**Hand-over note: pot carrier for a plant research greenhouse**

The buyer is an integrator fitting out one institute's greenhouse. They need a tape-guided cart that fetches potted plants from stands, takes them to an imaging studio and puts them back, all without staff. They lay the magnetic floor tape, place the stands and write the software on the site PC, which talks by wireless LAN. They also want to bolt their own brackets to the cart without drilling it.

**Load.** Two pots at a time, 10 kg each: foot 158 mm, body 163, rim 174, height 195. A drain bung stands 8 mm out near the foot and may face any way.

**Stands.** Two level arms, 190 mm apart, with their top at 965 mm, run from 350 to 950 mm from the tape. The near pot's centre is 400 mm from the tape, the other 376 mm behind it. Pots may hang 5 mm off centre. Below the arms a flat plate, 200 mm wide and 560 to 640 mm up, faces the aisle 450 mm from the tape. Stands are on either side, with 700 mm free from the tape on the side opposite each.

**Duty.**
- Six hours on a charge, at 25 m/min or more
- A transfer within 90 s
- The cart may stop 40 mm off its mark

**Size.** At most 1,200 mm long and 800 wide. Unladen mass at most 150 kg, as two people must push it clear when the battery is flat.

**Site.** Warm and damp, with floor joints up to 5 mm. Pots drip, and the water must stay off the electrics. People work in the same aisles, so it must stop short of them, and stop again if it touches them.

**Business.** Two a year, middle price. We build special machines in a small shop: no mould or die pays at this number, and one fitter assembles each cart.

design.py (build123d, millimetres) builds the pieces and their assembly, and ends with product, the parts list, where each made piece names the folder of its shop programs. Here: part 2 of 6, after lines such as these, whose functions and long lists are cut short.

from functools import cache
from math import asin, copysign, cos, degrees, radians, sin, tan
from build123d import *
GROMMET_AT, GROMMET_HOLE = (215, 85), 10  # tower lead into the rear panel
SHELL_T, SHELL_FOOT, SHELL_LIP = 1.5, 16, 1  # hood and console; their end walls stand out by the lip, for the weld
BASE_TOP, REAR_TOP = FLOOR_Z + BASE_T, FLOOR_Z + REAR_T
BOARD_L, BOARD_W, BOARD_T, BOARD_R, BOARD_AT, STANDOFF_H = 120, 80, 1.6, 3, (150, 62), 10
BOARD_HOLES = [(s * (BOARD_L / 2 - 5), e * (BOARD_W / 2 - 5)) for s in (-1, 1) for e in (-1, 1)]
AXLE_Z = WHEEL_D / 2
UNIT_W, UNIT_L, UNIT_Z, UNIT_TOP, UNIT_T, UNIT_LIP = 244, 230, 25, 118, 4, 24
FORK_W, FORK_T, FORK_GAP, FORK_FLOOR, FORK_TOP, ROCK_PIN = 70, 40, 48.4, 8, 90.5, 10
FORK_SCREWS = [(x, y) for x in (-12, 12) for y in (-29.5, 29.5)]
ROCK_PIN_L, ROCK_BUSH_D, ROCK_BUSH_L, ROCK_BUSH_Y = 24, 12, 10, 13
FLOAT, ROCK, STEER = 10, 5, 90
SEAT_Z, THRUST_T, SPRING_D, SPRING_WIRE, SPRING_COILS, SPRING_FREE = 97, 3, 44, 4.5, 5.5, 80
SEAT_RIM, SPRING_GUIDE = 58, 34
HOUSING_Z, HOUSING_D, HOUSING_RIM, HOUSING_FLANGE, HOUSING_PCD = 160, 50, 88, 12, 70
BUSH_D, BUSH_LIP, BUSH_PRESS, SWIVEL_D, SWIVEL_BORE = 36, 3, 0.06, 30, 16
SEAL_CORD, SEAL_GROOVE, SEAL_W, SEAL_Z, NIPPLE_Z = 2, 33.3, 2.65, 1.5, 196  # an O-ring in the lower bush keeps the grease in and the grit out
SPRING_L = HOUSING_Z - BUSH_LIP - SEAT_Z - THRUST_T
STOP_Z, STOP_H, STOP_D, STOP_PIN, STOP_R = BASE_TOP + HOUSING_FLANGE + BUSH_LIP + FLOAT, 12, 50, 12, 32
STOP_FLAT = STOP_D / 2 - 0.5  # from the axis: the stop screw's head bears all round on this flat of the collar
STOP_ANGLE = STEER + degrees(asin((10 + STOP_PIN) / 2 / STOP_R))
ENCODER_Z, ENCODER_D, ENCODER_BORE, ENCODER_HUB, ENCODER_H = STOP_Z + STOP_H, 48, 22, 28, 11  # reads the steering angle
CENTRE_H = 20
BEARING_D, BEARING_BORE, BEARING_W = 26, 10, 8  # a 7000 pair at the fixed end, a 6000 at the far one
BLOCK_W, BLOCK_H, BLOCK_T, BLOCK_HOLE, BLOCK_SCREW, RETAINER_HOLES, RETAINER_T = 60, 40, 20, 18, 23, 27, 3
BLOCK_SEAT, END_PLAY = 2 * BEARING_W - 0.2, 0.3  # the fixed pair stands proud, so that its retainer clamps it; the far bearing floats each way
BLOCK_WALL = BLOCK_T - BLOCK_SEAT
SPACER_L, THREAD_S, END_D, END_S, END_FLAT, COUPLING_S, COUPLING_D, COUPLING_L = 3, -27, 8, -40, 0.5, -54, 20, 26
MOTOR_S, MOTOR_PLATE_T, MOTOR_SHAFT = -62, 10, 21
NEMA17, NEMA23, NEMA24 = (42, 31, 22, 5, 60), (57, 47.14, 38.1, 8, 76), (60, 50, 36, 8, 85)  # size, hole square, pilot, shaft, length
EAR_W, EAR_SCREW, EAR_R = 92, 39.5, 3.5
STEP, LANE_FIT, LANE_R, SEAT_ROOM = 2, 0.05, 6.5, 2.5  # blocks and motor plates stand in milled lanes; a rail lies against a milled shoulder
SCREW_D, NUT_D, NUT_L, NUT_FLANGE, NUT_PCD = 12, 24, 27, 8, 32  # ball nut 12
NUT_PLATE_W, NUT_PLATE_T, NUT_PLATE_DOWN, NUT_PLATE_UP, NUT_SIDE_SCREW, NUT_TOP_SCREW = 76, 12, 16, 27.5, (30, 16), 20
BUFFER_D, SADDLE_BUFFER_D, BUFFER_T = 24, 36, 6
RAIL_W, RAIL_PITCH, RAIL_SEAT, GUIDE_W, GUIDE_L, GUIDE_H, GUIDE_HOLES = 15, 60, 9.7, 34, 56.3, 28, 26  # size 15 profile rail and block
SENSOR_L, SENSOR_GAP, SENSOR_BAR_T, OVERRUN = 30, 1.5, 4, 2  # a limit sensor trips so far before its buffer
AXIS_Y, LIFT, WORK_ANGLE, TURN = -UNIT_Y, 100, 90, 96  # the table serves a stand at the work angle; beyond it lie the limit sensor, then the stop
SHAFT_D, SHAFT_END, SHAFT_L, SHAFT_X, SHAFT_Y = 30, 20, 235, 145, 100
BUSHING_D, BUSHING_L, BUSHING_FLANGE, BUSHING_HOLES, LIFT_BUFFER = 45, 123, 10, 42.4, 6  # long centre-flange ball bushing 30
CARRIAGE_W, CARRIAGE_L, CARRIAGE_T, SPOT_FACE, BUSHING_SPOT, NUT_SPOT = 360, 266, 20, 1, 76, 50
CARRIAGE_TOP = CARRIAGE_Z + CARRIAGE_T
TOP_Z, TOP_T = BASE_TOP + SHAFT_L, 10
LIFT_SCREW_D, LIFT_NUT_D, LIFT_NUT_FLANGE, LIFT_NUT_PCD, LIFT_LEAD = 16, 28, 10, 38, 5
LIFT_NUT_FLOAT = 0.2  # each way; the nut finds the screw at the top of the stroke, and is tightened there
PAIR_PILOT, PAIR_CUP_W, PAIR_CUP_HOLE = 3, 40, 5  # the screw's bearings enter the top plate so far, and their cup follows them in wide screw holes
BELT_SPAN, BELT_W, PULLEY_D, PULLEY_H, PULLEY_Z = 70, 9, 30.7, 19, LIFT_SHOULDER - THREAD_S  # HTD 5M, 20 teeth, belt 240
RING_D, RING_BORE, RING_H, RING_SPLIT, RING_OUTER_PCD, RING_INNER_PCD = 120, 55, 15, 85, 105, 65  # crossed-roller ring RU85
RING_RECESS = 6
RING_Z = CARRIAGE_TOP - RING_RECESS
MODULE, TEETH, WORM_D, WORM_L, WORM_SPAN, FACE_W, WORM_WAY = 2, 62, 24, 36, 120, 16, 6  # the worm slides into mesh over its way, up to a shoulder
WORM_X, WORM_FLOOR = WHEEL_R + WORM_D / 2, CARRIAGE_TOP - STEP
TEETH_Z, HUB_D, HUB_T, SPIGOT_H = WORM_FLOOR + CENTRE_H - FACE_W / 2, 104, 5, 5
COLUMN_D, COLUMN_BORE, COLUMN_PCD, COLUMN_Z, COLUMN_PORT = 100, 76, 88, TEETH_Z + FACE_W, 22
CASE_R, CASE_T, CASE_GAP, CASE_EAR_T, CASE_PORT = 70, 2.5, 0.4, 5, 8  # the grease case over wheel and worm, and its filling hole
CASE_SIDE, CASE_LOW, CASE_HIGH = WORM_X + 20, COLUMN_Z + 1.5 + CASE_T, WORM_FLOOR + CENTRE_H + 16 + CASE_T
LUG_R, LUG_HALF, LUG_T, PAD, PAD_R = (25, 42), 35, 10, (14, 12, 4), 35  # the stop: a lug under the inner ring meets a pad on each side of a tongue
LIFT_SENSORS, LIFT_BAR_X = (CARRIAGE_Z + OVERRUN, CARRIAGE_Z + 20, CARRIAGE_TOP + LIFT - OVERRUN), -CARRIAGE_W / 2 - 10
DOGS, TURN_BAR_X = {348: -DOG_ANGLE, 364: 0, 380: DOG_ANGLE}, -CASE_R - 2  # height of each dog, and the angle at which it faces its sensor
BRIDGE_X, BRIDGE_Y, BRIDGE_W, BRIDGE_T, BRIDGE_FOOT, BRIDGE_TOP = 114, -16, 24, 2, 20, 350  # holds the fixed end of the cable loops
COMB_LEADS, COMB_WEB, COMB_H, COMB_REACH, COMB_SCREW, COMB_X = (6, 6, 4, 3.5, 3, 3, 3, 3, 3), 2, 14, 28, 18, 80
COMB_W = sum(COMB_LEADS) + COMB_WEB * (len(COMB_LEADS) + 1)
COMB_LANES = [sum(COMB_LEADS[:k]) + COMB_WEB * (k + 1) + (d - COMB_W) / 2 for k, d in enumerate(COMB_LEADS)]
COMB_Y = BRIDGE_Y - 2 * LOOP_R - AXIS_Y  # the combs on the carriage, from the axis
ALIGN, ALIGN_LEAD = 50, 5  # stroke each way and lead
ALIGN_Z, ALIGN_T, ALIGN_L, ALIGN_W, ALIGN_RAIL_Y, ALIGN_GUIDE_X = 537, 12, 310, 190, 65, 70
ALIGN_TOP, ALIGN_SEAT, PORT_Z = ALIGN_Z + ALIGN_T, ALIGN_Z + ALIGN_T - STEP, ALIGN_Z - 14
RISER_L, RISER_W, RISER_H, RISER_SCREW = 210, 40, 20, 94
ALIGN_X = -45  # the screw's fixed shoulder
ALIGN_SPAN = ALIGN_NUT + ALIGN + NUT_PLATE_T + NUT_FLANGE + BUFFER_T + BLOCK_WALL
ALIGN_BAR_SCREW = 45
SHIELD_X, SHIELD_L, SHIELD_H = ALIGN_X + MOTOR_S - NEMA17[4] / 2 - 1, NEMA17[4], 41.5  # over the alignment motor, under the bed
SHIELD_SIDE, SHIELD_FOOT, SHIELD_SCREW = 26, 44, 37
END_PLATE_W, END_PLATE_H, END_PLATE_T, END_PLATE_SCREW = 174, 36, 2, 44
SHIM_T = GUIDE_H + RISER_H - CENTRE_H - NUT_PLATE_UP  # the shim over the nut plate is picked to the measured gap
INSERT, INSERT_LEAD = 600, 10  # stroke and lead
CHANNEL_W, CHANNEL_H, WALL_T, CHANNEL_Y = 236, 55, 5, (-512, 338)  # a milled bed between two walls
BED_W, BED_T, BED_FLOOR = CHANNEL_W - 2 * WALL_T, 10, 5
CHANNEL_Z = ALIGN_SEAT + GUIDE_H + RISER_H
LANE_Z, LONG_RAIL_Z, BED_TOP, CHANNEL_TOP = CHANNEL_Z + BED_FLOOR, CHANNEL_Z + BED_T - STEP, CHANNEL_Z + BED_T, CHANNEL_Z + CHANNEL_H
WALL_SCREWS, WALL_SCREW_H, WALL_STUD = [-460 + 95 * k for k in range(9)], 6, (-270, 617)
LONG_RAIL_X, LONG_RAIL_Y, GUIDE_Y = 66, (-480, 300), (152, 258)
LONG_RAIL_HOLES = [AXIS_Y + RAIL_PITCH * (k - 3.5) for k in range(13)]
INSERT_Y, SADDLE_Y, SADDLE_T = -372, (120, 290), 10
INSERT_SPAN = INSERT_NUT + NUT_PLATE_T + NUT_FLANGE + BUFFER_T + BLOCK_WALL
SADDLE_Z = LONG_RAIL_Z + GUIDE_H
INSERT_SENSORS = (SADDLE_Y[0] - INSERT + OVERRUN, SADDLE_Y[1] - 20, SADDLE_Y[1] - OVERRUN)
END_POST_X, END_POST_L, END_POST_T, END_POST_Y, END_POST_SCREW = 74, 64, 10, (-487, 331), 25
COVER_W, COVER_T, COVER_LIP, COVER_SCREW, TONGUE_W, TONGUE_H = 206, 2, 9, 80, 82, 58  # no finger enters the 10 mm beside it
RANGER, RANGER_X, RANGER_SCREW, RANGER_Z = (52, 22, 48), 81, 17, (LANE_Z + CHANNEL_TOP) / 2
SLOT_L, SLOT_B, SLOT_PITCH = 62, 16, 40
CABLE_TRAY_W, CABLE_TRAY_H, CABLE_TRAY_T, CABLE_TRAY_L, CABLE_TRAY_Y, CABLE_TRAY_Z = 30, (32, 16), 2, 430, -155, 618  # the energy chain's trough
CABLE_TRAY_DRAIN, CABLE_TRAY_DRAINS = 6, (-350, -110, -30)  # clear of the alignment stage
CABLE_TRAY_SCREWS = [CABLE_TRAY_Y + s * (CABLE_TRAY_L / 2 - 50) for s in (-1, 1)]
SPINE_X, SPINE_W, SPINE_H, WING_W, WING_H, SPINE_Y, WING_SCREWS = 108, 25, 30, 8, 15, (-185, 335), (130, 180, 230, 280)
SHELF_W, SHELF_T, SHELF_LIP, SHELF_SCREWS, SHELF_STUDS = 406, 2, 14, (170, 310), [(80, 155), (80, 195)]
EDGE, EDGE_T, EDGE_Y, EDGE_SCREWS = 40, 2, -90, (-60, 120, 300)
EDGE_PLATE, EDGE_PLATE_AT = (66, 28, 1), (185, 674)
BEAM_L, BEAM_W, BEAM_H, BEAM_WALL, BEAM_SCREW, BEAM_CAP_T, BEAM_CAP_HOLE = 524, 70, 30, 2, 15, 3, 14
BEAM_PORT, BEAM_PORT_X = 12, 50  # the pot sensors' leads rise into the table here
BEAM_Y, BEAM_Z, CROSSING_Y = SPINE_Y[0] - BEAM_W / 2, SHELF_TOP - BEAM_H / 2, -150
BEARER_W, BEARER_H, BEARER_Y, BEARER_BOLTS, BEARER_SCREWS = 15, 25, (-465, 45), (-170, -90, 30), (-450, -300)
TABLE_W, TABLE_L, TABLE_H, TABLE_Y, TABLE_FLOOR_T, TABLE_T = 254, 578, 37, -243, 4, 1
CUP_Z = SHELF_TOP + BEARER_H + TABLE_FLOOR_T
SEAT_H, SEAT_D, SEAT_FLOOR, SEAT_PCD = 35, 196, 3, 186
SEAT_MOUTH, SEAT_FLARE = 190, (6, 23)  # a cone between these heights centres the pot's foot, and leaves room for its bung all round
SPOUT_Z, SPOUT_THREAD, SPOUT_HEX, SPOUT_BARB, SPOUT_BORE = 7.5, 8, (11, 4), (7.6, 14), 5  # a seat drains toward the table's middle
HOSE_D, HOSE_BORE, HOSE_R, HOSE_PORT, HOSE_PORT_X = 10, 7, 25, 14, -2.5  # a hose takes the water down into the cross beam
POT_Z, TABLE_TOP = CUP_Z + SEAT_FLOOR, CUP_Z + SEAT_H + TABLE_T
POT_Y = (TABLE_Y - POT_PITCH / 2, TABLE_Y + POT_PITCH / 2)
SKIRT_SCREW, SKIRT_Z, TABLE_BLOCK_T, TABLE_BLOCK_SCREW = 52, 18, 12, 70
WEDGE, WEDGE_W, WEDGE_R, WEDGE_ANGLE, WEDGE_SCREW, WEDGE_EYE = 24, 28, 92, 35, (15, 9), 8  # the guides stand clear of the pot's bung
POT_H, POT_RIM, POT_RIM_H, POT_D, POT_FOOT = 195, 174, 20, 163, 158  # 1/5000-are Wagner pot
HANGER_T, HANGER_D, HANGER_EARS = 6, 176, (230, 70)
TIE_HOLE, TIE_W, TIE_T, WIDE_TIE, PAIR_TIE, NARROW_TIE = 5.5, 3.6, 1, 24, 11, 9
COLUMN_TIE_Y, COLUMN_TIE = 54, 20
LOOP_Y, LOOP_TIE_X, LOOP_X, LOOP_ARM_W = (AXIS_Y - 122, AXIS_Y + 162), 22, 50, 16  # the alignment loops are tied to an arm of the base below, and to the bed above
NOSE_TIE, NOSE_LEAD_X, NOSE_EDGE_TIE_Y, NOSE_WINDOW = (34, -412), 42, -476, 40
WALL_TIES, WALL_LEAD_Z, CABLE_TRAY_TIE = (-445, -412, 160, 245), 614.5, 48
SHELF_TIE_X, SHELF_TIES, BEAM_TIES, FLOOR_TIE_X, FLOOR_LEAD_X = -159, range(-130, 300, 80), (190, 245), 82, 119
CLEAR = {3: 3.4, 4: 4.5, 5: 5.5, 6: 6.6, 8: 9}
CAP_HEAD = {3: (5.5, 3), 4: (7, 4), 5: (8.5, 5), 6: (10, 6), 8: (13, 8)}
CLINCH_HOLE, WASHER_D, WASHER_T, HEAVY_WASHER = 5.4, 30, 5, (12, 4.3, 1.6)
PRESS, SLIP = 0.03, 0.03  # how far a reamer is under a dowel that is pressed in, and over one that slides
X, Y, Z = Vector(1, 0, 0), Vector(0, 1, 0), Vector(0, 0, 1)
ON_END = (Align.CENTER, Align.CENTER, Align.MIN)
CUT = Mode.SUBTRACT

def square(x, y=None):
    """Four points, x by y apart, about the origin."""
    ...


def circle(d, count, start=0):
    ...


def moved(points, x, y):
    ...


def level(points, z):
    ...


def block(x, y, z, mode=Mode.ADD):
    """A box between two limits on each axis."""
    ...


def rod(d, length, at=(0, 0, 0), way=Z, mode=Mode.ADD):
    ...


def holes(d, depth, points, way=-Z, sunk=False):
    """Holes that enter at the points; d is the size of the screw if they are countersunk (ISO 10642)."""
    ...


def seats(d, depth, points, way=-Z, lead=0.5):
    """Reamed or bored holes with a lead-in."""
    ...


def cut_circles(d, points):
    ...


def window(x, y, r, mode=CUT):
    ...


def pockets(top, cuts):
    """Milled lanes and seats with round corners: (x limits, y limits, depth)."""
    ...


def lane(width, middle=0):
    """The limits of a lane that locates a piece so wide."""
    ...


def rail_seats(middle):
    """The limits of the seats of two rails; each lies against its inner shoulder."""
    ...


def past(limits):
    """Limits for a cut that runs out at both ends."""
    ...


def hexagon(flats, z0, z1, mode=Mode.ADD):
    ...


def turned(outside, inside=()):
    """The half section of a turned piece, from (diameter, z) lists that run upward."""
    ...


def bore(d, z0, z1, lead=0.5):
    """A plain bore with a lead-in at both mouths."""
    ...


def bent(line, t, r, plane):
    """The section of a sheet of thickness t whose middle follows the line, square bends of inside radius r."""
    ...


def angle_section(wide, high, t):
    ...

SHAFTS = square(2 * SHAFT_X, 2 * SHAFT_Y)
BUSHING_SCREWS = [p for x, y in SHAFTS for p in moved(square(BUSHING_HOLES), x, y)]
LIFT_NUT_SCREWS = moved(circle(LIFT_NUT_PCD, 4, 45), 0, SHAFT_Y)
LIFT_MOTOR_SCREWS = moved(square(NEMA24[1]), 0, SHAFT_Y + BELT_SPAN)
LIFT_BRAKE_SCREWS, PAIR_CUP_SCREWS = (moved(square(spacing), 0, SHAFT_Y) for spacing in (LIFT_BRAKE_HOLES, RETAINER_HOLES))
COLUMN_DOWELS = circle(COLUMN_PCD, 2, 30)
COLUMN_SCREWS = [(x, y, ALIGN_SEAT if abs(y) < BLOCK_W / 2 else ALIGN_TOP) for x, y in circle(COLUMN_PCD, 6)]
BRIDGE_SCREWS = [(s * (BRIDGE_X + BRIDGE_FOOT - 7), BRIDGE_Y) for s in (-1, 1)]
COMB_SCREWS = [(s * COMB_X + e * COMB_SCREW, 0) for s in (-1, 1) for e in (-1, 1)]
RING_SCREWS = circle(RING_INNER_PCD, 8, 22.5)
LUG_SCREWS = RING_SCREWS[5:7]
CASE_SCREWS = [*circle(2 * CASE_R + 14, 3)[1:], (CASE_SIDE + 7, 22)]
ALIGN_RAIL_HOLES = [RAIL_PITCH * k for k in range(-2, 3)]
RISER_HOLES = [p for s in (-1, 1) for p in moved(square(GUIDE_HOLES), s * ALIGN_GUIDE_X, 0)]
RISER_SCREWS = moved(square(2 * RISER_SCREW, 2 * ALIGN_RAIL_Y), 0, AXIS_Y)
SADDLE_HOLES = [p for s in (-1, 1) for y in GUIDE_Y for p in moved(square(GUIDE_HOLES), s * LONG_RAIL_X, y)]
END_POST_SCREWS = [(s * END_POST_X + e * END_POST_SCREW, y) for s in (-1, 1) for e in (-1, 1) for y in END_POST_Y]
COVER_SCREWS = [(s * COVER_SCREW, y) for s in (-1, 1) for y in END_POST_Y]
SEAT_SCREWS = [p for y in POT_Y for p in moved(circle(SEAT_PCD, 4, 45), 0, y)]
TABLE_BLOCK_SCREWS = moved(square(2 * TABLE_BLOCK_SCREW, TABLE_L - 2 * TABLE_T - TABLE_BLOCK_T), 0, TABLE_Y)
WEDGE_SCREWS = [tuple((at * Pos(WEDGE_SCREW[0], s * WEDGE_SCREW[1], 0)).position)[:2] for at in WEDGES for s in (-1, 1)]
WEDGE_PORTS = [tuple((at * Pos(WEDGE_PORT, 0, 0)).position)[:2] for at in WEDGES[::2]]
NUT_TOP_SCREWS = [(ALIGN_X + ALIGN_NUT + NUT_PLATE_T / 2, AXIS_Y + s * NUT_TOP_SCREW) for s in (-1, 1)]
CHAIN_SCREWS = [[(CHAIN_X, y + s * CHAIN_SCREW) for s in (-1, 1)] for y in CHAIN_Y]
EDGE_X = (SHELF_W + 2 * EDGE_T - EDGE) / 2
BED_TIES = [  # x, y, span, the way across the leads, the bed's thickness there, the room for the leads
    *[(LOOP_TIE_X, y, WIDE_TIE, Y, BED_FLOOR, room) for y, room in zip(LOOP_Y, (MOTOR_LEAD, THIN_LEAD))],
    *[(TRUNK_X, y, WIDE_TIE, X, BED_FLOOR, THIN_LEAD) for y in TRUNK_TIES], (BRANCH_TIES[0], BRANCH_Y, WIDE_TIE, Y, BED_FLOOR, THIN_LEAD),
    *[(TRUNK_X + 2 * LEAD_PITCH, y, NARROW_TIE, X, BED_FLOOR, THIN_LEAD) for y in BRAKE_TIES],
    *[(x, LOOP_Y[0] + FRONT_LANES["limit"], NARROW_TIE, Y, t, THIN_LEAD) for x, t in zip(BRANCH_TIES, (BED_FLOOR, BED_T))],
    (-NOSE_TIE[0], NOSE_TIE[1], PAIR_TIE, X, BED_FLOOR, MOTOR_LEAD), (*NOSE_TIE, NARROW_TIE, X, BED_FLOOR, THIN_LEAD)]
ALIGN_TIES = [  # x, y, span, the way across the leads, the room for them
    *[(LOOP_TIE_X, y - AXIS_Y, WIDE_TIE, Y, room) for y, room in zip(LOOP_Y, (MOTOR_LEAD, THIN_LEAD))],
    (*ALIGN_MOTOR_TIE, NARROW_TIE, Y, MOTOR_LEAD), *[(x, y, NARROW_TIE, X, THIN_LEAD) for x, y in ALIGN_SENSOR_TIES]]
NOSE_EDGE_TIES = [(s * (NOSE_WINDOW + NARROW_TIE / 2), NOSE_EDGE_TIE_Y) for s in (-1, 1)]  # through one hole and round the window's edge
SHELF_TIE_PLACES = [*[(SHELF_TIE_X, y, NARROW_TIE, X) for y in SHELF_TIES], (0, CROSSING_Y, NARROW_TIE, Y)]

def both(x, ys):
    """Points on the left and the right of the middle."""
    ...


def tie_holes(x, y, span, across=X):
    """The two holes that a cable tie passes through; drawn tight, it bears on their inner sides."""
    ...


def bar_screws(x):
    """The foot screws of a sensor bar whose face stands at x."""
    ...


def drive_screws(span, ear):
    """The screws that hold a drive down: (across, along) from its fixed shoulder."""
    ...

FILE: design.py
@cache
def make_rock_fork():
    """The U lies in x and y, its foot on y = 0."""
    height, foot = FORK_TOP - UNIT_Z - UNIT_T, UNIT_Z + UNIT_T
    with BuildPart() as fork:
        with BuildSketch():
            Rectangle(FORK_W, height, align=(Align.CENTER, Align.MIN))
            window((-FORK_GAP / 2, FORK_GAP / 2), (FORK_FLOOR, 2 * height), 8)
        extrude(amount=FORK_T)
        holes(ROCK_PIN - PRESS, FORK_W, [(FORK_W / 2, AXLE_Z - foot, FORK_T / 2)], -X)
        holes(6, 14, [(y, 0, FORK_T / 2 + x) for x, y in FORK_SCREWS], Y)
    return fork.part


JOURNAL_D, JOURNAL_Z, HEAD_D, HEAD_Z = SWIVEL_D - 2 * BUSH_PRESS, HOUSING_Z - BUSH_LIP - FLOAT, 48, AXLE_Z - 15  # a bush closes by as much as it is pressed
SWIVEL_TOP = ENCODER_Z + ENCODER_H
SWIVEL_SHAFT = ([(HEAD_D - 2, HEAD_Z), (HEAD_D, HEAD_Z + 1), (HEAD_D, SEAT_Z - 5), (SEAT_RIM, SEAT_Z - 5), (SEAT_RIM, SEAT_Z), (SPRING_GUIDE, SEAT_Z), (SPRING_GUIDE, JOURNAL_Z),
                 (JOURNAL_D, JOURNAL_Z), (JOURNAL_D, ENCODER_Z - 3), (JOURNAL_D - 2, ENCODER_Z), (ENCODER_BORE - 0.02, ENCODER_Z), (ENCODER_BORE - 0.02, SWIVEL_TOP - 0.5),
                 (ENCODER_BORE - 1, SWIVEL_TOP)], bore(SWIVEL_BORE, HEAD_Z, SWIVEL_TOP, 1))


@cache
def make_swivel_shaft():
    with BuildPart() as shaft:
        revolve(turned(*SWIVEL_SHAFT), Axis.Z)
        holes(ROCK_BUSH_D, HEAD_D, [(0, HEAD_D / 2, AXLE_Z)], -Y)
        holes(6.1, SWIVEL_D / 2, [(0, -SWIVEL_D / 2, STOP_Z + STOP_H / 2)], Y)
    return shaft.part


HOUSING_TOP = BASE_TOP + HOUSING_FLANGE
SWIVEL_HOUSING = ([(HOUSING_D - 2, HOUSING_Z), (HOUSING_D, HOUSING_Z + 1), (HOUSING_D, BASE_TOP), (HOUSING_RIM, BASE_TOP), (HOUSING_RIM, HOUSING_TOP - 0.5), (HOUSING_RIM - 1, HOUSING_TOP)], bore(BUSH_D, HOUSING_Z, HOUSING_TOP))
STOP_PINS = [(s * STOP_R * sin(radians(STOP_ANGLE)), -STOP_R * cos(radians(STOP_ANGLE))) for s in (-1, 1)]


@cache
def make_swivel_housing():
    with BuildPart() as housing:
        revolve(turned(*SWIVEL_HOUSING), Axis.Z)
        holes(CLEAR[6], HOUSING_FLANGE, level(circle(HOUSING_PCD, 4, 45), HOUSING_TOP))
        seats(STOP_PIN - PRESS, HOUSING_FLANGE, level(STOP_PINS, HOUSING_TOP))
        holes(6, HOUSING_D / 2, [(HOUSING_D / 2, 0, NIPPLE_Z)], -X)
    return housing.part


SWIVEL_BUSH = ([(45, 0), (46, 0.5), (46, BUSH_LIP), (BUSH_D + BUSH_PRESS, BUSH_LIP), (BUSH_D + BUSH_PRESS, 27), (BUSH_D - 1, 28)], bore(SWIVEL_D, 0, 28))


@cache
def make_swivel_bush():
    with BuildPart() as bush:
        revolve(turned(*SWIVEL_BUSH), Axis.Z)
        rod(SEAL_GROOVE, SEAL_W, (0, 0, SEAL_Z), mode=CUT)
    return bush.part


STOP_COLLAR = ([(STOP_D - 1, 0), (STOP_D, 0.5), (STOP_D, STOP_H - 0.5), (STOP_D - 1, STOP_H)], bore(SWIVEL_D, 0, STOP_H))


@cache
def make_stop_collar():
    with BuildPart() as collar:
        revolve(turned(*STOP_COLLAR), Axis.Z)
        split(bisect_by=Plane.XZ.offset(STOP_FLAT), keep=Keep.BOTTOM)
        holes(6, STOP_FLAT, [(0, -STOP_FLAT, STOP_H / 2)], Y)
    return collar.part


def tube(d, inside, length):
    with BuildPart() as ring:
        with BuildSketch():
            Circle(d / 2)
            Circle(inside / 2, mode=CUT)
        extrude(amount=length)
    return ring.part


@cache
def make_shaft_washer():
    return tube(WASHER_D, CLEAR[8], WASHER_T)


@cache
def make_thrust_washer():
    """Stays with the spring while the shaft's seat turns under it."""
    return tube(SEAT_RIM - 2, SPRING_GUIDE + 0.4, THRUST_T)


@cache
def make_wheel_spring():
    return tube(SPRING_D, SPRING_D - 2 * SPRING_WIRE, SPRING_L)


# ---- Pieces that the handler drives share; z is the screw's axis, and they stand on y = -CENTRE_H

@cache
def make_bearing_block():
    with BuildPart() as housing:
        block((-BLOCK_W / 2, BLOCK_W / 2), (-CENTRE_H, BLOCK_H - CENTRE_H), (0, BLOCK_T))
        seats(BEARING_D, BLOCK_SEAT, [(0, 0, BLOCK_T)])
        holes(BLOCK_HOLE, BLOCK_T, [(0, 0, BLOCK_T)])
        holes(4, 12, level(square(RETAINER_HOLES), BLOCK_T))
        holes(CLEAR[5], BLOCK_H, [(x, -CENTRE_H, z) for x, z in both(BLOCK_SCREW, [BLOCK_T / 2])], Y)
    return housing.part


@cache
def make_bearing_retainer():
    with BuildPart() as plate:
        with BuildSketch():
            RectangleRounded(RETAINER_HOLES + 11, RETAINER_HOLES + 11, 4)
            Circle(BEARING_D / 2 - 2, mode=CUT)
            cut_circles(CLEAR[4], square(RETAINER_HOLES))
        extrude(amount=RETAINER_T)
    return plate.part


BEARING_SPACER = ([(14, 0), (14, SPACER_L)], [(BEARING_BORE + 0.1, 0), (BEARING_BORE + 0.1, SPACER_L)])


@cache
def make_bearing_spacer():
    with BuildPart() as spacer:
        revolve(turned(*BEARING_SPACER), Axis.Z)
    return spacer.part


SLEEVE_L = BLOCK_SEAT - BEARING_W - 2 * END_PLAY
BEARING_SLEEVE = ([(BEARING_D - 0.2, 0), (BEARING_D - 0.2, SLEEVE_L)], [(BEARING_D - 4, 0), (BEARING_D - 4, SLEEVE_L)])


@cache
def make_bearing_sleeve():
    with BuildPart() as sleeve:
        revolve(turned(*BEARING_SLEEVE), Axis.Z)
    return sleeve.part


@cache
def make_large_motor_plate():
    size, spacing, pilot = NEMA23[:3]
    with BuildPart() as plate:
        with BuildSketch() as outline:
            RectangleRounded(size, size, 2)
            with Locations((0, -CENTRE_H / 2)):
                Rectangle(EAR_W, CENTRE_H)
            fillet([v for v in outline.vertices() if abs(abs(v.X) - size / 2) < 0.01 and -CENTRE_H - 1 < v.Y < 1], EAR_R)
        extrude(amount=MOTOR_PLATE_T)
        seats(pilot + 0.05, MOTOR_PLATE_T, [(0, 0, MOTOR_PLATE_T)])
        holes(4, MOTOR_PLATE_T, level(square(spacing), MOTOR_PLATE_T))
        holes(CLEAR[5], CENTRE_H, [(x, 0, z) for x, z in both(EAR_SCREW, [MOTOR_PLATE_T / 2])], -Y)
    return plate.part


@cache
def make_small_motor_plate():
    with BuildPart() as plate:
        Box(BLOCK_W, 2 * CENTRE_H, MOTOR_PLATE_T, align=ON_END)
        seats(NEMA17[2] + 0.05, MOTOR_PLATE_T, [(0, 0, MOTOR_PLATE_T)])
        holes(CLEAR[3], MOTOR_PLATE_T, level(square(NEMA17[1]), MOTOR_PLATE_T))
        holes(CLEAR[5], 2 * CENTRE_H, [(x, CENTRE_H, z) for x, z in both(BLOCK_SCREW, [MOTOR_PLATE_T / 2])], -Y)
    return plate.part


@cache
def make_nut_plate():
    """Held by its face on the insertion saddle, by its top edge under the bed."""
    with BuildPart() as plate:
        block((-NUT_PLATE_W / 2, NUT_PLATE_W / 2), (-NUT_PLATE_DOWN, NUT_PLATE_UP), (0, NUT_PLATE_T))
        seats(NUT_D + 0.05, NUT_PLATE_T, [(0, 0, NUT_PLATE_T)])
        holes(4, NUT_PLATE_T, level(circle(NUT_PCD, 4, 45), NUT_PLATE_T))
        holes(CLEAR[5], NUT_PLATE_T, level(both(NUT_SIDE_SCREW[0], NUT_SIDE_SCREW[1:]), NUT_PLATE_T))
        holes(5, 12, [(x, NUT_PLATE_UP, z) for x, z in both(NUT_TOP_SCREW, [NUT_PLATE_T / 2])], -Y)
    return plate.part


@cache
def make_nut_shim():
    with BuildPart() as shim:
        Box(NUT_PLATE_T, 2 * NUT_TOP_SCREW + 16, SHIM_T, align=ON_END)
        holes(CLEAR[5], SHIM_T, [(0, s * NUT_TOP_SCREW, SHIM_T) for s in (-1, 1)])
    return shim.part


@cache
def make_screw_buffer():
    return tube(BUFFER_D, SCREW_D + 2, BUFFER_T)


@cache
def make_saddle_buffer():
    return tube(SADDLE_BUFFER_D, SCREW_D + 2, BUFFER_T)


def sensor_bar(heights):
    """An upright with its face on x = 0, tapped M8 x 1 for three sensors."""
    t = SENSOR_BAR_T
    with BuildPart() as bar:
        extrude(bent([(-32, t / 2), (-t / 2, t / 2), (-t / 2, heights[-1] + 8)], t, 5, Plane.XZ), 17, both=True)
        holes(CLEAR[5], t, level(bar_screws(0), t))
        holes(8, t, [(0, 0, z) for z in heights], -X)
    return bar.part


# ---- Lift and rotation; their origin is on the axis

@cache
def make_lift_sensor_bar():
    return sensor_bar([z - BASE_TOP for z in LIFT_SENSORS])


@cache
def make_turn_sensor_bar():
    return sensor_bar([z - CARRIAGE_TOP for z in DOGS])


@cache
def make_lift_buffer():
    return tube(BUSHING_D + 2, SHAFT_D - 1, LIFT_BUFFER)


MOTOR_ROOM = NEMA23[0] / 2 + EAR_R + 1
WORM_MOTOR_NOTCH = ((WORM_X - MOTOR_ROOM, WORM_X + MOTOR_ROOM), (-CARRIAGE_L, MOTOR_S + MOTOR_PLATE_T + 4 - WORM_SPAN / 2), 3)


WORM_LANES = [((WORM_X - BLOCK_W / 2, WORM_X + BLOCK_W / 2 + WORM_WAY + 0.5), (-CARRIAGE_L / 2, WORM_SPAN / 2 + BLOCK_T + LANE_R), STEP),
              (lane(EAR_W, WORM_X), (-CARRIAGE_L / 2 - 2 * LANE_R, MOTOR_S + MOTOR_PLATE_T + LANE_R + 1 - WORM_SPAN / 2), STEP)]
RING_PILOT, RING_RELIEF, BUSHING_SEAT, NUT_SEAT = RING_D + 0.04, RING_SPLIT + 3, BUSHING_D + 0.02, LIFT_NUT_D + 2 * LIFT_NUT_FLOAT
TONGUE_HALF = 180 - TURN - LUG_HALF


def wedge(half, r, apex=0):
    """The corners of a wedge that opens toward +y and reaches past the radius r."""
    return [(0, apex), *[(s * 2 * r * sin(radians(half)), apex + 2 * r * cos(radians(half))) for s in (1, -1)]]


@cache
def make_lift_carriage():
    """The seats of bushings and nut are bored in one set-up, the ring's pilot and the worm's lanes are milled in another."""
    blocks, ears = drive_screws(WORM_SPAN, EAR_SCREW)
    with BuildSketch() as stop_way:
        Circle(RING_RELIEF / 2)
        Polygon(*wedge(TONGUE_HALF, RING_RELIEF / 2, PAD[2] / sin(radians(TONGUE_HALF))), align=None, mode=CUT)
        Circle(LUG_R[0] - 1)
    with BuildPart() as plate:
        with BuildSketch():
            RectangleRounded(CARRIAGE_W, CARRIAGE_L, 12)
            add(stop_way.sketch, mode=CUT)
            window(*WORM_MOTOR_NOTCH)
            window((-160, -112), (-55, 55), 10)
            window((122, 160), (-55, 55), 10)
        extrude(amount=CARRIAGE_T)
        holes(BUSHING_SPOT, SPOT_FACE, level(SHAFTS, 0), Z)
        holes(NUT_SPOT, SPOT_FACE, [(0, SHAFT_Y, 0)], Z)
        seats(BUSHING_SEAT, CARRIAGE_T, level(SHAFTS, SPOT_FACE), Z)
        seats(NUT_SEAT, CARRIAGE_T, [(0, SHAFT_Y, SPOT_FACE)], Z)
        holes(6, 12, level(BUSHING_SCREWS, SPOT_FACE), Z)
        holes(5, 12, level(LIFT_NUT_SCREWS, SPOT_FACE), Z)
        seats(RING_PILOT, RING_RECESS, [(0, 0, CARRIAGE_T)])
        holes(RING_RELIEF, RING_RECESS + 1, [(0, 0, CARRIAGE_T)])
        pockets(CARRIAGE_T, WORM_LANES)
        holes(5, CARRIAGE_T, level(circle(RING_OUTER_PCD, 8), CARRIAGE_T))
        holes(5, 14, level(bar_screws(TURN_BAR_X) + CASE_SCREWS + moved(blocks + ears, WORM_X, -WORM_SPAN / 2), CARRIAGE_T))
        holes(4, 10, level(moved(COMB_SCREWS, 0, COMB_Y), CARRIAGE_T))
    return plate.part


@cache
def make_stop_lug():
    with BuildPart() as lug:
        with BuildSketch():
            Circle(LUG_R[1])
            Circle(LUG_R[0], mode=CUT)
            Polygon(*[(-x, -y) for x, y in wedge(LUG_HALF, LUG_R[1])], align=None, mode=Mode.INTERSECT)
            cut_circles(CLEAR[5], LUG_SCREWS)
        extrude(amount=LUG_T)
    return lug.part


@cache
def make_lift_top():
    """The pilot of the screw's bearings is bored in one set-up with the shafts' seats."""
    with BuildPart() as plate:
        with BuildSketch():
            RectangleRounded(2 * SHAFT_X + 50, 2 * SHAFT_Y + 50, 25)
            window((-40, 40), (0, SHAFT_Y + BELT_SPAN + 38), 10, Mode.ADD)
            RectangleRounded(2 * SHAFT_X - 10, 2 * SHAFT_Y - 54, 25, mode=CUT)
            window(*WORM_MOTOR_NOTCH)
            cut_circles(BEARING_D - 4, [(0, SHAFT_Y)])
            with Locations((0, SHAFT_Y + BELT_SPAN)):  # a long pilot hole and wide screw holes let the motor tighten the belt
                SlotCenterToCenter(2, NEMA24[2] + 0.4, rotation=90, mode=CUT)
            cut_circles(CLEAR[6], LIFT_MOTOR_SCREWS)
        extrude(amount=TOP_T)
        seats(SHAFT_END, TOP_T, level(SHAFTS, 0), Z)
        seats(BEARING_D, PAIR_PILOT, [(0, SHAFT_Y, 0)], Z)
        holes(PAIR_CUP_HOLE, TOP_T, level(PAIR_CUP_SCREWS, TOP_T))
    return plate.part


@cache
def make_lift_bearing_cup():
    """Clamps the outer rings of the lift screw's bearings into their pilot."""
    height = BLOCK_T - PAIR_PILOT
    with BuildPart() as cup:
        with BuildSketch():
            RectangleRounded(PAIR_CUP_W, PAIR_CUP_W, 4)
        extrude(amount=height)
        seats(BEARING_D, height - BLOCK_WALL, [(0, 0, height)])
        holes(BLOCK_HOLE, height, [(0, 0, height)])
        holes(4, height, level(square(RETAINER_HOLES), height))
    return cup.part


@cache
def make_cable_bridge():
    t, top = BRIDGE_T, BRIDGE_TOP - BASE_TOP
    half = [(-BRIDGE_X - BRIDGE_FOOT, t / 2), (-BRIDGE_X, t / 2), (-BRIDGE_X, top - t / 2)]
    with BuildPart() as bridge:
        extrude(bent([*half, *[(-x, z) for x, z in half[::-1]]], t, t, Plane.XZ), BRIDGE_W / 2, both=True)
        holes(CLEAR[5], t, [(x, 0, t) for x, _ in BRIDGE_SCREWS])
        holes(CLINCH_HOLE, t, level(COMB_SCREWS, top))
    return bridge.part


@cache
def make_cable_comb():
    """Its screws lie on y = 0; each lead snaps into a seat of its own size."""
    with BuildPart() as comb:
        with BuildSketch():
            window((-COMB_W / 2, COMB_W / 2), (-8, COMB_REACH + 4), 1, Mode.ADD)
            cut_circles(CLEAR[4], both(COMB_SCREW, [0]))
            window((-COMB_W / 2 + 5, COMB_W / 2 - 5), (7, COMB_REACH - 8), 3)
            for x, d in zip(COMB_LANES, COMB_LEADS):
                with Locations((x, COMB_REACH)):
                    Circle(d / 2, mode=CUT)
                    Rectangle(0.75 * d, 5, align=(Align.CENTER, Align.MIN), mode=CUT)
        extrude(amount=COMB_H)
    return comb.part


HUB_TOP, HUB_FOOT = FACE_W + SPIGOT_H, RING_Z + RING_H - TEETH_Z
WHEEL_HUB = ([(RING_BORE - 1, HUB_FOOT - 4), (RING_BORE - 0.03, HUB_FOOT - 3.5), (RING_BORE - 0.03, HUB_FOOT), (74, HUB_FOOT), (74, 0), (HUB_D, 0), (HUB_D, HUB_T),
              (COLUMN_BORE - 0.03, HUB_T), (COLUMN_BORE - 0.03, FACE_W - 1), (COLUMN_BORE - 0.2, FACE_W - 0.5), (COLUMN_BORE - 0.2, HUB_TOP - 0.5), (COLUMN_BORE - 1.2, HUB_TOP)],
             bore(46, HUB_FOOT - 4, HUB_TOP, 1))


@cache
def make_wheel_hub():
    """Centres the worm wheel and the column on the inner ring."""
    with BuildPart() as hub:
        revolve(turned(*WHEEL_HUB), Axis.Z)
        holes(CLEAR[5], HUB_TOP - HUB_FOOT, level(RING_SCREWS, HUB_TOP))
        holes(5, HUB_T, level(circle(COLUMN_PCD, 6), 0), Z, sunk=True)
    return hub.part


@cache
def make_worm_case():
    """Open below, and at its ends, where the worm's two bearing blocks close it; z = 0 on the carriage."""
    t, low, high, end = CASE_T, CASE_LOW - CARRIAGE_TOP, CASE_HIGH - CARRIAGE_TOP, WORM_SPAN / 2 - BLOCK_WALL - CASE_GAP
    shoulder, inner = WORM_X - BLOCK_W / 2, WORM_X - WORM_D / 2 - MODULE  # the dogs pass inside the raised roof
    with BuildPart() as case:
        rod(2 * CASE_R, low)
        block((shoulder - t, CASE_SIDE), (-end, end), (0, low))
        block((inner, CASE_SIDE), (-end, end), (-STEP, high))
        for (x, y), z in zip(CASE_SCREWS, (0, 0, -STEP)):
            with BuildSketch(Plane.XY.offset(z)):
                with Locations(Pos(x, y) * Rot(0, 0, copysign(120, y) * (x < 0)) * Pos(-4, 0)):
                    SlotCenterToCenter(8, 14)
            extrude(amount=CASE_EAR_T)
        rod(2 * (CASE_R - t), low - t + STEP, (0, 0, -STEP), mode=CUT)
        block((shoulder, CASE_SIDE - t), (-end, end), (-STEP, low - t), CUT)
        block((inner + t, CASE_SIDE - t), (-end, end), (0, high - t), CUT)
        rod(CASE_PORT + 6, 4, (CASE_SIDE, 0, CENTRE_H - STEP), X)
        holes(COLUMN_D + 2 * CASE_GAP, low, [(0, 0, low)])
        holes(CLEAR[5], 2 * CASE_EAR_T, level(CASE_SCREWS, CASE_EAR_T))
        holes(CASE_PORT, 4 + t, [(CASE_SIDE + 4, 0, CENTRE_H - STEP)], -X)
    return case.part


COLUMN_L = ALIGN_Z - COLUMN_Z
COLUMN = ([(COLUMN_D - 1, 0), (COLUMN_D, 0.5), (COLUMN_D, COLUMN_L - 1), (COLUMN_D - 1, COLUMN_L)], bore(COLUMN_BORE, 0, COLUMN_L))
DOG_WAYS = {z: Vector(-cos(radians(a)), sin(radians(a)), 0) for z, a in DOGS.items()}


@cache
def make_column():
    with BuildPart() as column:
        revolve(turned(*COLUMN), Axis.Z)
        holes(5, 11, level(circle(COLUMN_PCD, 6), 0), Z)
        holes(6, 18, level(circle(COLUMN_PCD, 6), COLUMN_L))
        seats(6 - PRESS, 10, level(COLUMN_DOWELS, COLUMN_L))
        holes(COLUMN_PORT, COLUMN_D, [(0, COLUMN_D / 2, PORT_Z - COLUMN_Z)], -Y)
        for z, way in DOG_WAYS.items():
            holes(5, 14, [way * (COLUMN_D / 2) + Z * (z - COLUMN_Z)], -way)
    return column.part


# ---- Alignment stage

ALIGN_LANES = [(past((-ALIGN_L / 2, ALIGN_L / 2)), y, STEP) for y in (lane(BLOCK_W), *rail_seats(ALIGN_RAIL_Y))]


@cache
def make_alignment_base():
    """The rails' seats and the screw's lane are milled in one set-up."""
    blocks, ears = drive_screws(ALIGN_SPAN, BLOCK_SCREW)
    with BuildPart() as plate:
        with BuildSketch():
            RectangleRounded(ALIGN_L, ALIGN_W, 8)
            window((LOOP_TIE_X - LOOP_ARM_W / 2, LOOP_TIE_X + LOOP_ARM_W / 2), (LOOP_Y[0] - AXIS_Y - WIDE_TIE, LOOP_Y[1] - AXIS_Y + WIDE_TIE), 5, Mode.ADD)
            window((-ALIGN_L, ALIGN_X + MOTOR_S + 1), (-NEMA17[0] / 2 - 0.5, NEMA17[0] / 2 + 0.5), 1)
            window((60, 100), (-22, 22), 8)
            cut_circles(4, [(x, y) for y, x in both(ALIGN_RAIL_Y, ALIGN_RAIL_HOLES)])
            cut_circles(5, [(ALIGN_X + s, y) for y, s in blocks + ears])
            cut_circles(4, [(SHIELD_X, s * SHIELD_SCREW) for s in (-1, 1)])
            cut_circles(TIE_HOLE, [p for s in (-1, 1) for p in tie_holes(0, s * COLUMN_TIE_Y, COLUMN_TIE)])
            cut_circles(TIE_HOLE, [p for tie in ALIGN_TIES for p in tie_holes(*tie[:4])])
        extrude(amount=ALIGN_T)
        pockets(ALIGN_T, ALIGN_LANES)
        seats(6 + SLIP, ALIGN_T, level(COLUMN_DOWELS, 0), Z)
        holes(6, ALIGN_T, [(x, y, z - ALIGN_Z) for x, y, z in COLUMN_SCREWS], sunk=True)
        holes(4, 10, level(both(ALIGN_BAR_SCREW, [ALIGN_W / 2]), ALIGN_T / 2), -Y)
        holes(4, 12, [(ALIGN_L / 2, s * END_PLATE_SCREW, ALIGN_T / 2) for s in (-1, 1)], -X)
    return plate.part

@cache
def make_end_plate():
    """Closes the alignment stage's right end."""
    with BuildPart() as plate:
        with BuildSketch():
            window((-END_PLATE_W / 2, END_PLATE_W / 2), (0, END_PLATE_H), 3, Mode.ADD)
            cut_circles(CLEAR[4], both(END_PLATE_SCREW, [ALIGN_T / 2]))
        extrude(amount=END_PLATE_T)
    return plate.part


@cache
def make_motor_shield():
    """Keeps what drips through the bed off the alignment motor; it stands on z = 0."""
    t = SHELL_T
    half = [(-SHIELD_FOOT, t / 2), (-SHIELD_SIDE, t / 2), (-SHIELD_SIDE, SHIELD_H - t / 2)]
    with BuildPart() as shield:
        extrude(bent([*half, *[(-y, z) for y, z in half[::-1]]], t, t, Plane.YZ), SHIELD_L / 2, both=True)
        holes(CLEAR[4], t, [(0, s * SHIELD_SCREW, t) for s in (-1, 1)])
    return shield.part


ALIGN_SENSOR_Z = CHANNEL_Z - RISER_H / 2 - 1


@cache
def make_alignment_sensor_bar():
    with BuildPart() as bar:
        with BuildSketch():
            window((-ALIGN - 12, ALIGN + 12), (0, ALIGN_SENSOR_Z + 9 - ALIGN_Z), 4, Mode.ADD)
            with Locations((-LOOP_TIE_X, 0)):  # straddles the base's rear arm
                RectangleRounded(LOOP_ARM_W + 2, 2 * (ALIGN_T + 1), 1, mode=CUT)
            cut_circles(CLEAR[4], both(ALIGN_BAR_SCREW, [ALIGN_T / 2]))
            cut_circles(8, [(x, ALIGN_SENSOR_Z - ALIGN_Z) for x in (-ALIGN, 0, ALIGN)])
        extrude(amount=SENSOR_BAR_T)
    return bar.part


@cache
def make_riser():
    with BuildPart() as riser:
        Box(RISER_L, RISER_W, RISER_H, align=ON_END)
        holes(4, RISER_H, level(RISER_HOLES, RISER_H), sunk=True)
        holes(6, RISER_H, level(both(RISER_SCREW, [0]), RISER_H))
        holes(5, 10, [(0, RISER_W / 2, RISER_H / 2 - 1)], -Y)
    return riser.part


# ---- Insertion stage; x and y as in the product, z from each piece's underside

NOSE_Y, BED_DEPTH = END_POST_Y[0] - END_POST_T / 2, BED_T - BED_FLOOR
BED_LANES = [(lane(BLOCK_W), past(CHANNEL_Y), BED_DEPTH),  # locates both bearing blocks
             (lane(EAR_W), (END_POST_Y[0] + 17, INSERT_Y + MOTOR_S + MOTOR_PLATE_T + 19), BED_DEPTH),  # locates the motor plate
             (lane(EAR_W), (INSERT_Y + 17, INSERT_Y + INSERT_SPAN - BLOCK_WALL - 3), BED_DEPTH),  # clears the nut plate
             (past((-BED_W / 2, BED_W / 2)), (past(CHANNEL_Y)[0], NOSE_Y), BED_DEPTH),  # clears the distance sensors
             *[(x, past(CHANNEL_Y), STEP) for x in rail_seats(LONG_RAIL_X)]]


@cache
def make_stage_bed():
    """Faced on both sides; the rails' seats, the screw's lanes and the edges that carry the walls are milled in one set-up."""
    blocks, ears = drive_screws(INSERT_SPAN, EAR_SCREW)
    bays = [(a + 12, b - 12) for a, b in zip(WALL_SCREWS, WALL_SCREWS[1:]) if not any(a < y < b for _, y in RISER_SCREWS)]
    with BuildPart() as bed:
        with BuildSketch():
            with Locations((0, sum(CHANNEL_Y) / 2)):
                Rectangle(BED_W, CHANNEL_Y[1] - CHANNEL_Y[0])
            window((-MOTOR_ROOM, MOTOR_ROOM), (CHANNEL_Y[0] - 10, INSERT_Y + MOTOR_S + MOTOR_PLATE_T + 4), 3)
            window((-NOSE_WINDOW, NOSE_WINDOW), (CHANNEL_Y[0] - 10, END_POST_Y[0] + 17), 3)
            window((-50, 50), (CHANNEL_Y[0] - 10, NOSE_Y - 2), 3)
            for y in bays:
                for s in (-1, 1):
                    window((s * (LONG_RAIL_X + GUIDE_W / 2 + 1), s * (BED_W / 2 - 8)), y, 6)
        extrude(amount=BED_T)
        pockets(BED_T, BED_LANES)
        holes(4, BED_T, level(both(LONG_RAIL_X, LONG_RAIL_HOLES), BED_T))
        holes(5, BED_T, level(moved(blocks + ears, 0, INSERT_Y), BED_T))
        holes(CLEAR[6], BED_T, level(RISER_SCREWS, BED_T))
        holes(CLEAR[5], BED_T, level(NUT_TOP_SCREWS, BED_T))
        holes(CLEAR[4], BED_T, level(END_POST_SCREWS, BED_T))
        holes(TIE_HOLE, BED_T, level([p for tie in BED_TIES for p in tie_holes(*tie[:4])] + [tie_holes(x, y, NARROW_TIE)[x > 0] for x, y in NOSE_EDGE_TIES], BED_T))
        for s in (-1, 1):
            holes(4, 13, [(s * BED_W / 2, y, WALL_SCREW_H) for y in WALL_SCREWS], -X * s)
    return bed.part


def stage_wall(side, openings):
    """Its outer face lies on x = 0; openings: (diameter, [(y, z), ...])."""
    with BuildPart() as wall:
        block((0, -side * WALL_T), CHANNEL_Y, (0, CHANNEL_H))
        holes(4, WALL_T, [(0, y, WALL_SCREW_H) for y in WALL_SCREWS], -X * side, sunk=True)
        for d, places in openings:
            holes(d, WALL_T, [(0, y, z - CHANNEL_Z) for y, z in places], -X * side)
    return wall.part


@cache
def make_left_wall():
    return stage_wall(-1, [(8, [(y, SADDLE_Z + SADDLE_T / 2) for y in INSERT_SENSORS]), (4, [(y, CABLE_TRAY_Z) for y in CABLE_TRAY_SCREWS]),
                           (TIE_HOLE, [p for y in WALL_TIES for p in tie_holes(y, WALL_LEAD_Z, NARROW_TIE, Y)])])


@cache
def make_right_wall():
    return stage_wall(1, [(4, [WALL_STUD])])


@cache
def make_end_post():
    """Carries the cover, and at the nose a distance sensor; +x is outward."""
    height = CHANNEL_TOP - BED_TOP
    with BuildPart() as post:
        Box(END_POST_L, END_POST_T, height, align=ON_END)
        holes(4, 12, level(both(END_POST_SCREW, [0]), 0), Z)
        holes(4, 10, [(COVER_SCREW - END_POST_X, 0, height)])
        holes(4, END_POST_T, [(RANGER_X - END_POST_X + s * RANGER_SCREW, -END_POST_T / 2, RANGER_Z - BED_TOP) for s in (-1, 1)], Y)
    return post.part


@cache
def make_stage_cover():
    """Lips along both sides carry it from one pair of posts to the other."""
    t, nose, side = COVER_T, CHANNEL_Y[0] - COVER_T, (COVER_W - COVER_T) / 2
    start, end = END_POST_Y[0] + END_POST_T, END_POST_Y[1] - END_POST_T
    with BuildPart() as cover:
        with BuildSketch():
            window((2 * t - COVER_W / 2, COVER_W / 2 - 2 * t), (nose + 3 * t, CHANNEL_Y[1]), 3, Mode.ADD)
        extrude(amount=t)
        extrude(bent([(nose + 6 * t, t / 2), (nose + t / 2, t / 2), (nose + t / 2, t - TONGUE_H)], t, t, Plane.YZ), TONGUE_W / 2, both=True)
        fillet(cover.edges().filter_by(Axis.Y).group_by(Axis.Z)[0], 5)
        extrude(bent([(-side, t - COVER_LIP), (-side, t / 2), (side, t / 2), (side, t - COVER_LIP)], t, t, Plane.XZ.offset(-end)), end - start)
        holes(CLEAR[4], t, level(COVER_SCREWS, t))
    return cover.part


@cache
def make_cable_tray():
    """A trough; its high wall, on x = 0, is screwed to the stage."""
    t, outer = CABLE_TRAY_T, CABLE_TRAY_T / 2 - CABLE_TRAY_W
    with BuildPart() as tray:
        extrude(bent([(outer, CABLE_TRAY_H[1]), (outer, t / 2), (-t / 2, t / 2), (-t / 2, CABLE_TRAY_H[0])], t, t, Plane.XZ.offset(-CABLE_TRAY_Y)), CABLE_TRAY_L / 2, both=True)
        holes(CLEAR[4], t, [(0, y, CABLE_TRAY_Z - CHANNEL_Z) for y in CABLE_TRAY_SCREWS], -X)
        holes(CLEAR[4], t, level(moved(CHAIN_SCREWS[0], CHANNEL_W / 2, 0), t))
        holes(TIE_HOLE, t, level(tie_holes(-CABLE_TRAY_W / 2, CABLE_TRAY_TIE, NARROW_TIE), t))
        holes(CABLE_TRAY_DRAIN, t, [(-CABLE_TRAY_W / 2, y, t) for y in CABLE_TRAY_DRAINS])
    return tray.part


@cache
def make_saddle():
    """Faced on both sides, and milled square on the rear edge, which carries the nut plate. Its arms pass beside the motor; the edge between them meets the front buffer."""
    half, gap = SPINE_X + WING_W / 2, LONG_RAIL_X - GUIDE_W / 2 - 1
    with BuildPart() as saddle:
        with BuildSketch():
            window((-half, half), SADDLE_Y, 3, Mode.ADD)
            window((-gap, gap), (0, INSERT_Y + BLOCK_WALL + BUFFER_T + INSERT), 8)
            window((-NUT_D / 2 - 2, NUT_D / 2 + 2), (SADDLE_Y[1] - NUT_L + NUT_PLATE_T - 2, SADDLE_Y[1] + 10), 3)
            cut_circles(CLEAR[4], SADDLE_HOLES)
            cut_circles(CLEAR[4], both(SPINE_X, WING_SCREWS))
        extrude(amount=SADDLE_T)
        holes(5, 12, level(both(NUT_SIDE_SCREW[0], SADDLE_Y[1:]), SADDLE_T / 2), -Y)
    return saddle.part


@cache
def make_wing():
    with BuildPart() as wing:
        block((-WING_W / 2, WING_W / 2), SADDLE_Y, (0, WING_H))
        holes(CLEAR[4], WING_H, [(0, y, WING_H) for y in WING_SCREWS])
    return wing.part


@cache
def make_spine():
    with BuildPart() as spine:
        block((-SPINE_W / 2, SPINE_W / 2), SPINE_Y, (0, SPINE_H))
        holes(4, 12, [(0, y, 0) for y in WING_SCREWS], Z)
        holes(6, 16, [(0, y, SPINE_H) for y in BEARER_BOLTS])
        holes(4, 10, [(0, y, SPINE_H) for y in SHELF_SCREWS])
        holes(10, SPINE_W, [(SPINE_W / 2, CROSSING_Y, SPINE_H / 2)], -X)  # cable way
    return spine.part


@cache
def make_carriage_tray():
    t, rear = SHELF_T, SPINE_Y[1]
    with BuildPart() as tray:
        with BuildSketch():
            window((-SHELF_W / 2, SHELF_W / 2), SPINE_Y, 5, Mode.ADD)
            cut_circles(CLEAR[6], both(SPINE_X, BEARER_BOLTS))
            cut_circles(CLEAR[4], both(SPINE_X, SHELF_SCREWS) + both(EDGE_X, EDGE_SCREWS) + CHAIN_SCREWS[1])
            cut_circles(CLEAR[5], SHELF_STUDS)
            cut_circles(TIE_HOLE, [p for tie in SHELF_TIE_PLACES for p in tie_holes(*tie)])
            with Locations(*[p for x in (46, 122) for p in both(x, [CROSSING_Y + SLOT_PITCH * k for k in range(8)])]):
                SlotOverall(SLOT_L, SLOT_B, mode=CUT)
        extrude(amount=t)
        extrude(bent([(rear - t, t / 2), (rear + 2.5 * t, t / 2), (rear + 2.5 * t, SHELF_LIP)], t, t, Plane.YZ), SHELF_W / 2 - EDGE, both=True)
    return tray.part


@cache
def make_tray_edge():
    """An equal angle with its outer corner on the y axis."""
    with BuildPart() as bar:
        extrude(angle_section(EDGE, EDGE, EDGE_T), EDGE_SCREWS[1] - EDGE_Y, both=True)
        holes(CLEAR[4], EDGE_T, [(0, y - EDGE_SCREWS[1], EDGE / 2) for y in EDGE_SCREWS], X)
    return bar.part


@cache
def make_edge_plate():
    with BuildPart() as plate:
        with BuildSketch():
            RectangleRounded(*EDGE_PLATE[:2], 2)
        extrude(amount=EDGE_PLATE[2])
    return plate.part


@cache
def make_cross_beam():
    screws = square(2 * SPINE_X, 2 * BEAM_SCREW)
    with BuildPart() as beam:
        with BuildSketch(Plane.YZ):
            Rectangle(BEAM_W, BEAM_H)
            Rectangle(BEAM_W - 2 * BEAM_WALL, BEAM_H - 2 * BEAM_WALL, mode=CUT)
        extrude(amount=BEAM_L / 2, both=True)
        holes(CLEAR[5], BEAM_WALL, level(screws, BEAM_H / 2))
        holes(11, BEAM_WALL, level(screws, -BEAM_H / 2), Z)
        holes(BEAM_PORT, BEAM_WALL, [(BEAM_PORT_X, 0, BEAM_H / 2)])
        holes(HOSE_PORT, BEAM_WALL, [(HOSE_PORT_X, s * BEAM_CAP_HOLE, BEAM_H / 2) for s in (-1, 1)])
        holes(TIE_HOLE, BEAM_WALL, level([p for x in BEAM_TIES for p in tie_holes(x, BEAM_CAP_HOLE, NARROW_TIE, Y)], -BEAM_H / 2), Z)
    return beam.part


@cache
def make_beam_cap():
    with BuildPart() as cap:
        Box(BEAM_W, BEAM_H, BEAM_CAP_T, align=ON_END)
        with BuildSketch(Plane.XY.offset(BEAM_CAP_T)):
            RectangleRounded(BEAM_W - 2 * BEAM_WALL - 0.3, BEAM_H - 2 * BEAM_WALL - 0.3, 2)
            RectangleRounded(BEAM_W - 2 * BEAM_WALL - 4.3, BEAM_H - 2 * BEAM_WALL - 4.3, 1, mode=CUT)
        extrude(amount=10)
        holes(HOSE_D + 0.4, BEAM_CAP_T, level(both(BEAM_CAP_HOLE, [0]), BEAM_CAP_T))
    return cap.part


@cache
def make_bearer():
    with BuildPart() as bearer:
        block((-BEARER_W / 2, BEARER_W / 2), BEARER_Y, (0, BEARER_H))
        holes(CLEAR[6], BEARER_H, [(0, y, BEARER_H) for y in BEARER_BOLTS])
        holes(6, 14, [(0, y, BEARER_H) for y in BEARER_SCREWS])
        holes(5, 13, [(0, BEAM_Y + s * BEAM_SCREW, 0) for s in (-1, 1)], Z)
    return bearer.part


# ---- Table

@cache
def make_table_floor():
    with BuildPart() as floor:
        with BuildSketch():
            with Locations((0, TABLE_Y)):
                RectangleRounded(TABLE_W - 4 * TABLE_T, TABLE_L - 4 * TABLE_T, 4)
                RectangleRounded(140, 150, 20, mode=CUT)
            cut_circles(150, [(0, y) for y in POT_Y])  # the seats close these
            cut_circles(CLEAR[6], both(SPINE_X, BEARER_BOLTS + BEARER_SCREWS))
            cut_circles(CLEAR[4], SEAT_SCREWS + TABLE_BLOCK_SCREWS)
            cut_circles(TIE_HOLE, tie_holes(FLOOR_TIE_X, BEAM_Y, NARROW_TIE, Y))
        extrude(amount=TABLE_FLOOR_T)
    return floor.part


@cache
def make_table_cover():
    """Its top lies on z = 0."""
    t, x, y = TABLE_T, (TABLE_W - TABLE_T) / 2, (TABLE_L - TABLE_T) / 2
    with BuildPart() as cover:
        extrude(bent([(-x, -TABLE_H), (-x, -t / 2), (x, -t / 2), (x, -TABLE_H)], t, t, Plane.XZ), TABLE_L / 2 - 2.5 * t, both=True)
        extrude(bent([(-y, -TABLE_H), (-y, -t / 2), (y, -t / 2), (y, -TABLE_H)], t, t, Plane.YZ), TABLE_W / 2 - 2.5 * t, both=True)
        holes(SEAT_MOUTH + 1, t, [(0, pot - TABLE_Y, 0) for pot in POT_Y])
        holes(GROMMET_HOLE, t, level(moved(WEDGE_PORTS, 0, -TABLE_Y), 0))
        holes(CLEAR[4], t, level(moved(WEDGE_SCREWS, 0, -TABLE_Y), 0))
        holes(CLEAR[4], TABLE_L, [(s * SKIRT_SCREW, TABLE_L / 2, CUP_Z + SKIRT_Z - TABLE_TOP) for s in (-1, 1)], -Y)
    return cover.part


@cache
def make_table_block():
    """Its origin is on the screw that holds it to the floor."""
    inward = SKIRT_SCREW - TABLE_BLOCK_SCREW
    with BuildPart() as piece:
        block((inward - 7, 7), (-TABLE_BLOCK_T / 2, TABLE_BLOCK_T / 2), (0, 30))
        holes(4, 12, [(0, 0, 0)], Z)
        holes(4, TABLE_BLOCK_T, [(inward, -TABLE_BLOCK_T / 2, SKIRT_Z)], Y)
    return piece.part


SEAT_BORE = POT_FOOT + 4
POT_SEAT = ([(SEAT_D, 0), (SEAT_D, SEAT_H)], [(0, 0), (0, SEAT_FLOOR), (SEAT_BORE, SEAT_FLOOR), (SEAT_BORE, SEAT_FLARE[0]), (SEAT_MOUTH, SEAT_FLARE[1]), (SEAT_MOUTH, SEAT_H)])


@cache
def make_pot_seat():
    """A cup that takes the pot whichever way its bung faces, and catches what runs off it; the spout faces -y."""
    with BuildPart() as cup:
        revolve(turned(*POT_SEAT), Axis.Z)
        holes(4, 12, level(circle(SEAT_PCD, 4, 45), 0), Z)
        holes(8, SEAT_D / 2, [(0, -SEAT_D / 2, SPOUT_Z)], Y)
    return cup.part


@cache
def make_pot_guide():
    """The ramp faces the pot, at -x; the piece stands on y = 0."""
    with BuildPart() as guide:
        with BuildSketch():
            Polygon((0, 0), (WEDGE, 0), (WEDGE, WEDGE), (WEDGE / 2, WEDGE), (0, 14), align=None)
        extrude(amount=WEDGE_W)
        holes(8, WEDGE, [(WEDGE, WEDGE_EYE, WEDGE_W / 2)], -X)
        holes(4, 11, [(WEDGE_SCREW[0], 0, WEDGE_W / 2 + s * WEDGE_SCREW[1]) for s in (-1, 1)], Y)
    return guide.part


HANGER_LUG, HANGER_SLIT, HANGER_SCREW_Y = 10, 5, HANGER_D / 2 + 6


@cache
def make_pot_hanger():
    """A slit clamp ring under the pot's rim; its ears rest on the stand's arms."""
    with BuildPart() as hanger:
        with BuildSketch():
            Circle(HANGER_D / 2)
            RectangleRounded(*HANGER_EARS, 10)
            window((-HANGER_LUG, HANGER_LUG), (0, HANGER_SCREW_Y + 6), 1, Mode.ADD)
            Circle(POT_D / 2, mode=CUT)
            Rectangle(HANGER_SLIT, HANGER_D, align=(Align.CENTER, Align.MIN), mode=CUT)
        extrude(amount=HANGER_T)
        holes(CLEAR[3], HANGER_LUG, [(-HANGER_LUG, HANGER_SCREW_Y, HANGER_T / 2)], X)
        holes(3, HANGER_LUG, [(HANGER_LUG, HANGER_SCREW_Y, HANGER_T / 2)], -X)
    return hanger.part


@cache
def make_interface_board():
    with BuildPart() as board:
        with BuildSketch():
            RectangleRounded(BOARD_L, BOARD_W, BOARD_R)
            cut_circles(3.2, BOARD_HOLES)
        extrude(amount=BOARD_T)
    return board.part


# ---- Bought parts, to their outside sizes

@cache
def make_cap_screw(d, length):
    head, height = CAP_HEAD[d]
    with BuildPart() as screw:
        revolve(turned([(d, -length), (d, 0), (head, 0), (head, 0.9 * height), (0.9 * head, height)]), Axis.Z)
        hexagon(0.78 * d, 0.45 * height, height, CUT)
    return screw.part
